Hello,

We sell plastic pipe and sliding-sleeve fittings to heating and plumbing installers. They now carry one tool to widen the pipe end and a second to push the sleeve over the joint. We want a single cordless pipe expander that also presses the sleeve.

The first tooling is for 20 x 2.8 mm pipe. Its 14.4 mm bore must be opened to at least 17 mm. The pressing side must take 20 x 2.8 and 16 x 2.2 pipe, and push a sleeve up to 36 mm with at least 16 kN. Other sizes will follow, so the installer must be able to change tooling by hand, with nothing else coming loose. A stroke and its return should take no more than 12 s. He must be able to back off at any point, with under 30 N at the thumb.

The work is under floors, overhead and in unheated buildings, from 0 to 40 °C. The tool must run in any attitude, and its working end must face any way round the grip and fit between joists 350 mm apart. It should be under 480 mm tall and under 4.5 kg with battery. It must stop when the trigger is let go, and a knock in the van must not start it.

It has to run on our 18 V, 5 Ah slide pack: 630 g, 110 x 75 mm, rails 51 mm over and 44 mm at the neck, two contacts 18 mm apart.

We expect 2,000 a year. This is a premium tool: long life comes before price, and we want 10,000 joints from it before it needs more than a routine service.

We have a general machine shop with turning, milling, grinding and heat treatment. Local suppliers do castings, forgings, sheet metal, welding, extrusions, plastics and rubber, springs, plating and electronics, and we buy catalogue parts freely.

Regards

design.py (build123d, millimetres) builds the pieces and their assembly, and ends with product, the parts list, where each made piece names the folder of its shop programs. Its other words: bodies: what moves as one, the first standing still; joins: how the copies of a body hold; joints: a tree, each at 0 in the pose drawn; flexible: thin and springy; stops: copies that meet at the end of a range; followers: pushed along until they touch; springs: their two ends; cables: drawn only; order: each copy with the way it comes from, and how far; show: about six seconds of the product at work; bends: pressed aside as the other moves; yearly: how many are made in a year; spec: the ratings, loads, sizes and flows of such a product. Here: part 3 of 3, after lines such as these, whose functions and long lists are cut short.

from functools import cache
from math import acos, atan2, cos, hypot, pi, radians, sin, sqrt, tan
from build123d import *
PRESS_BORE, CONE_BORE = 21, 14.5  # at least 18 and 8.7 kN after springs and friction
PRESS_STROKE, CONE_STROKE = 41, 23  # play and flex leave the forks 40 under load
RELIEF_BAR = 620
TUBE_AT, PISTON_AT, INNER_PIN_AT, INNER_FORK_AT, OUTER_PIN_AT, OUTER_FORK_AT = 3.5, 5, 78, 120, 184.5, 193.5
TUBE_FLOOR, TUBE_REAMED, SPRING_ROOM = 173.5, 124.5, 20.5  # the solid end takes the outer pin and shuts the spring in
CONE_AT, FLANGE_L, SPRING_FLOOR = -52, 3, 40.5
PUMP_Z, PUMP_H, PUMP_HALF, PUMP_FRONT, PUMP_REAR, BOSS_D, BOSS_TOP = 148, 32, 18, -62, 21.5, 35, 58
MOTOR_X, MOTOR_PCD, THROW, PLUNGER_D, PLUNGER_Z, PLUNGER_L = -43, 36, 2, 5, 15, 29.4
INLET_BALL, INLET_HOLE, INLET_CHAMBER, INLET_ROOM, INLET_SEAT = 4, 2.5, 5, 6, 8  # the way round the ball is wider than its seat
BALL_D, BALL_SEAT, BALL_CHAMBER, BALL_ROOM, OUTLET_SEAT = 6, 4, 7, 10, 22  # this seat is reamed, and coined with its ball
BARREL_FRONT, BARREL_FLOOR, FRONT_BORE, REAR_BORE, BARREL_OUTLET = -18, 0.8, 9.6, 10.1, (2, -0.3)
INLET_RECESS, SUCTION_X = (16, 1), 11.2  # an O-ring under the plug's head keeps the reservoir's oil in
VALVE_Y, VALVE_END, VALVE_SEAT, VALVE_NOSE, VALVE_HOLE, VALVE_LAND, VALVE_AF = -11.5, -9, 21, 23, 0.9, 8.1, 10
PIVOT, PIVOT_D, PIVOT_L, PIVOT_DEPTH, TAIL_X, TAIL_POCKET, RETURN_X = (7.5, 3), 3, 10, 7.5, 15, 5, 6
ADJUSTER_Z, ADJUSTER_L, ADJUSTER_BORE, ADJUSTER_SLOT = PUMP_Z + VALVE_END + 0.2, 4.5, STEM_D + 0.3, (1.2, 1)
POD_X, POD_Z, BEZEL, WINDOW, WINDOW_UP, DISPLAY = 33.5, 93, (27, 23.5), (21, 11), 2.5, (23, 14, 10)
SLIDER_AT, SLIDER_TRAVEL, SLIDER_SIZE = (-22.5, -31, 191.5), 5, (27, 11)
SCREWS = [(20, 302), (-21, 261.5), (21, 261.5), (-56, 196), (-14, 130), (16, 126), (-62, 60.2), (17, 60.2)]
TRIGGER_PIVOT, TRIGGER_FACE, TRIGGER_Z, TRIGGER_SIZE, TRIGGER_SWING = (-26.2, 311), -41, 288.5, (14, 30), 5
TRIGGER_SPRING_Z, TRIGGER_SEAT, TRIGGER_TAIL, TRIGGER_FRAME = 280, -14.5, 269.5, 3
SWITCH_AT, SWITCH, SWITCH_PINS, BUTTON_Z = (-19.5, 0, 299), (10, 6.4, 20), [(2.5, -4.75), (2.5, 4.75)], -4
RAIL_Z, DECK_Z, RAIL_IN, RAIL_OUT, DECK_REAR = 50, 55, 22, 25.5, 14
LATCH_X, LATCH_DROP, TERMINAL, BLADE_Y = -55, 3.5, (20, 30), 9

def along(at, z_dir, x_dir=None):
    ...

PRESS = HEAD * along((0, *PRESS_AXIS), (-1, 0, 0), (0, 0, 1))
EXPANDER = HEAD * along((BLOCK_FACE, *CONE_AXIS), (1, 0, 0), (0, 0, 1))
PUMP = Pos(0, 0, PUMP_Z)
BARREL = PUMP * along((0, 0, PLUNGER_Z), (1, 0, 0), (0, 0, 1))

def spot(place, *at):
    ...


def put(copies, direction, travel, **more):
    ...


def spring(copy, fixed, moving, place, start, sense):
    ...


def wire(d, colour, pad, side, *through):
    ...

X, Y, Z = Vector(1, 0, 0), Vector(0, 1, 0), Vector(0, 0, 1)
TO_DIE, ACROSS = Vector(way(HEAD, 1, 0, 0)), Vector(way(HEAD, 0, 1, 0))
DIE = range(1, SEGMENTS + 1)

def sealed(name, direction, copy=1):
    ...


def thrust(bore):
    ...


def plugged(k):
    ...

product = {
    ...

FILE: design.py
    "followers": [
        *[{"joint": f"segment {k}", "between": [f"Segment-{k}", "Cone-1"], "toward": -1} for k in DIE],
        {"joint": "plunger", "between": ["Plunger-1", "Cam bearing outer-1"], "toward": -1},
        {"joint": "rocker", "between": ["Rocker-1", "Slider link-1"], "toward": -1},
        {"joint": "needle", "between": ["Needle washer-1", "Rocker-1"], "toward": -1},
        {"joint": "button", "between": ["Switch button-1", "Trigger-1"], "toward": -1},
    ],

    "bends": [["Die ring-1", f"Segment-{k}"] for k in DIE],
    "springs": [
        spring("Press spring-1", "head", "press", PRESS, TUBE_AT + TUBE_FLOOR, -1),
        spring("Cone spring-1", "head", "cone", EXPANDER, SPRING_FLOOR, -1),
        spring("Plunger spring-1", "frame", "plunger", BARREL, BARREL_FRONT, -1),
        spring("Inlet spring-1", "frame", "inlet", BARREL, INLET_SEAT - INLET_ROOM, 1),
        spring("Check spring-1", "frame", "outlet", PUMP, OUTLET_SEAT + BALL_ROOM, -1),
        spring("Valve spring-1", "frame", "needle", Pos(0, VALVE_Y), ADJUSTER_Z + ADJUSTER_L, 1),
        spring("Rocker spring-1", "frame", "rocker", Pos(TAIL_X, 0), PUMP_Z + TAIL_POCKET, -1),
        spring("Trigger spring-1", "frame", "trigger", along((0, 0, TRIGGER_SPRING_Z), X), TRIGGER_SEAT, -1),
    ],
    "cables": [
        *[wire(2.6, colour, pad, -1, ((-6, side * 13, 74), -Z), ((0, side * BLADE_Y, DECK_Z + 9), -Z))
          for colour, pad, side in (("red", "B+", 1), ("black", "B-", -1))],
        *[wire(2.6, colour, pad, -1, ((-18, side * 14, 86), -Z), ((-24, side * 19, 72), -Z), ((MOTOR_X + 2, side * 14, PUMP_Z - 82), -X))
          for colour, pad, side in (("red", "M+", 1), ("black", "M-", -1))],
        *[wire(1.2, "blue", pad, -1, ((x - 9, 21.5, 127.5), Z), ((x - 2, 21.5, 184), Z), ((x, y, 206), Z), ((x, y, 250), Z), ((x + 2, 13, 280), Z),
               ((SWITCH_AT[0] + 7, 1.4, SWITCH_AT[2] + z), -Y)) for pad, x, y, z in (("S1", -14, 14.4, -8), ("S2", -12.6, 15.6, 0))],
        *[wire(1.2, colour, pad, 1, ((POD_X - 1 - DISPLAY[2], y, POD_Z + WINDOW_UP), X)) for colour, pad, y in (("red", "V+", 2), ("black", "V-", -2))],
    ],
    "order": [
        {"group": "shaft", "steps": [
            {"put": ["Eccentric shaft-1"]},
            *[put(f"{name} bearing inner-1, {name} bearing outer-1", side, 25) for name, side in (("Lower", -Z), ("Cam", Z), ("Upper", Z))]]},
        {"group": "barrel", "steps": [
            {"put": ["Pump barrel-1"]}, *sealed("Plunger", -X), *sealed("Front barrel", -X), *sealed("Rear barrel", X),
            put("Plunger spring-1", -X, 10), put("Plunger-1", -X, 35), put("Inlet spring-1", X, 10), put("Inlet ball-1", X, 10)]},
        {"group": "needle", "steps": [{"put": ["Valve needle-1"]}, put("Needle seal-1", Z, 12)]},
        {"group": "valve", "steps": [
            {"put": ["Valve body-1"]}, put("Valve seal-1", Z, 12), put("@needle", -Z, 35), put("Valve spring-1", -Z, 35), put("Adjuster-1", -Z, 20)]},
        {"group": "riser", "steps": [{"put": ["Riser-1"]}, *sealed("Riser", -Z), *sealed("Riser", Z, 2)]},
        {"group": "piston", "steps": [{"put": ["Press piston-1"]}, *sealed("Piston", TO_DIE)]},
        {"group": "tube", "steps": [  # a fixture holds the piston against its spring until the key is in
            {"put": ["Guide tube-1"]}, put("Lock ring-1", TO_DIE, 40), *sealed("Tube", TO_DIE), put("Press spring-1", TO_DIE, 180),
            put("@piston", TO_DIE, 140), put("Thrust key-1", ACROSS, 35), put("Key pin-1", -Z, 30)]},
        {"group": "cone", "steps": [{"put": ["Cone-1"]}, *sealed("Cone", -TO_DIE)]},
        {"group": "segments", "steps": [
            {"put": ["Die guide-1"]}, *[put(f"{name}-{k}", side, 10) for k in DIE for name, side in (("Segment", TO_DIE), ("Guide pin", -TO_DIE))],
            put("Die ring-1", TO_DIE, 40)]},
        {"group": "die", "steps": [{"put": ["Die cap-1"]}, put("@segments", -TO_DIE, 55), put("Die clip-1", -TO_DIE, 15)]},
        {"group": "head", "steps": [
            {"put": ["Head block-1"]}, *plugged(1), *plugged(2), *plugged(3), *plugged(4),
            put("@tube", -TO_DIE, 30), put("Inner fork-1", -TO_DIE, 140), put("Fork pin-2", ACROSS, 50),
            put("Outer fork-1", -TO_DIE, 30), put("Fork pin-1", ACROSS, 50),
            put("@cone", TO_DIE, 60), put("Cone spring-1", TO_DIE, 80), put("Adapter-1", TO_DIE, 80), put("@die", TO_DIE, 40)]},
        {"group": "power unit", "steps": [
            {"put": ["Pump body-1"]}, *plugged(5), put("@shaft", -Z, 35),
            put("Motor ring-1", -Z, 10), put("Gear motor-1, Motor shaft-1", -Z, 15),
            put("Motor screw-1, Motor screw-2, Motor screw-3, Motor screw-4", Z, 45),
            put("@barrel", X, 60), put("Inlet seal-1", X, 10), put("Inlet plug-1", X, 20), put("@valve", -Z, 30),
            put("Rocker spring-1", -Z, 20), put("Rocker-1", -Z, 30), put("Rocker pin-1", -Y, 15), put("Rocker pin-2", Y, 15),
            put("Needle washer-1", -Z, 12), put("Needle nut-1", -Z, 12), put("Check ball-1", Z, 40), put("Check spring-1", Z, 40), put("@riser", Z, 30),
            put("Reservoir-1", Z, 180), put("Large clamp-1", Z, 180), put("Small clamp-1", Z, 120), put("Collar-1", Z, 60),
            put("Circlip-1", Z, 35), put("Support washer-1", Z, 35), put("Disc spring-1", Z, 35),
            put("@head", Z, 30), put("Swivel pin-1, Swivel pin-2", TO_DIE, 30), put("Cover plate-1", TO_DIE, 10),
            put("Oil plug-1", Z, 10)]},  # after the unit is evacuated and filled through the filler, with the release held open
        {"group": "display", "steps": [{"put": ["Bezel-1"]}, put("Display-1", -X, 12)]},
        {"group": "tool", "steps": [
            {"put": ["Near housing-1"]}, put("Slider-1", -Y, 20), put("Slider link-1", Y, 30), put("Slider screw-1, Slider screw-2", Y, 35),
            put("@power unit", Y, 90), put("Battery terminal-1", Y, 40), put("Board-1", Y, 50), put("@display", Y, 30),
            put("Switch-1, Switch button-1, Trigger-1", Y, 30), put("Trigger spring-1", Y, 30),  # squeezed short to go in
            put("Strap clip-1, Strap-1", Y, 30), put("Far housing-1", Y, 60),
            put(", ".join(f"Housing screw-{k + 1}" for k in range(len(SCREWS))), Y, 45)]},
        # In the hand it is the battery that slides onto the tool
        {"put": ["Battery-1", "Battery latch-1"]}, put("@tool", X, 110, aside={"Battery latch-1": [0, 0, -LATCH_DROP]}),
    ],
    "show": [
        # The start lock: one press only lights the charge display, and a second one within a second starts the motor.
        *[{"move": {"trigger": swing}, "seconds": 0.2} for swing in (TRIGGER_SWING, 0, TRIGGER_SWING)],
        {"move": {"motor": 2160, "press": PRESS_STROKE, "cone": CONE_STROKE}, "seconds": 3, "steady": True},
        {"move": {"trigger": 0, "slider": SLIDER_TRAVEL}, "seconds": 0.5},
        {"move": {"press": 0, "cone": 0}, "seconds": 1.2},
        {"move": {"slider": 0, "head": -40}, "seconds": 1},
    ],
    "spec": {
        "volts": 18, "watts": 250, "size": [None, None, 430], "grams": 4790,
        "work": [{"drive": "press", "by": "fluid", "out": "press", "travel": PRESS_STROKE, "newtons": 18000, "rated": thrust(PRESS_BORE)},
                 {"drive": "cone", "by": "fluid", "out": "cone", "travel": CONE_STROKE, "newtons": 8700, "rated": thrust(CONE_BORE)},
                 {"drive": "motor", "by": "motor", "out": "plunger", "travel": 2 * THROW, "newtons": thrust(PLUNGER_D), "rated": 3000},  # N mm at the peak; the mean is 800
                 {"drive": "slider", "by": "finger", "out": "needle", "travel": 0.7}],
        "loads": [{"joint": "press", "newtons": 18000},  # between the two forks, so none of it reaches the housing
                  *[{"in": copy, "bar": RELIEF_BAR} for copy in ("Guide tube-1", "Head block-1", "Riser-1", "Pump body-1")]],
        "flows": [{"of": "oil", "bar": RELIEF_BAR, "bore": 2, "in": spot(PUMP, SUCTION_X, 0, BOSS_TOP - 2), "out": spot(PRESS, 0, 0, 1),
                   "open": {"inlet": 0.8, "outlet": 1}, "shut": {"inlet": 0, "outlet": 0}},
                  {"of": "oil", "bar": RELIEF_BAR, "bore": 0.8, "in": spot(EXPANDER, 0, 5.9, CONE_AT + 2), "out": spot(PUMP, RETURN_X, VALVE_Y, BOSS_TOP - 2),
                   "open": {"slider": SLIDER_TRAVEL}, "shut": {"slider": 0}}],
    },
}
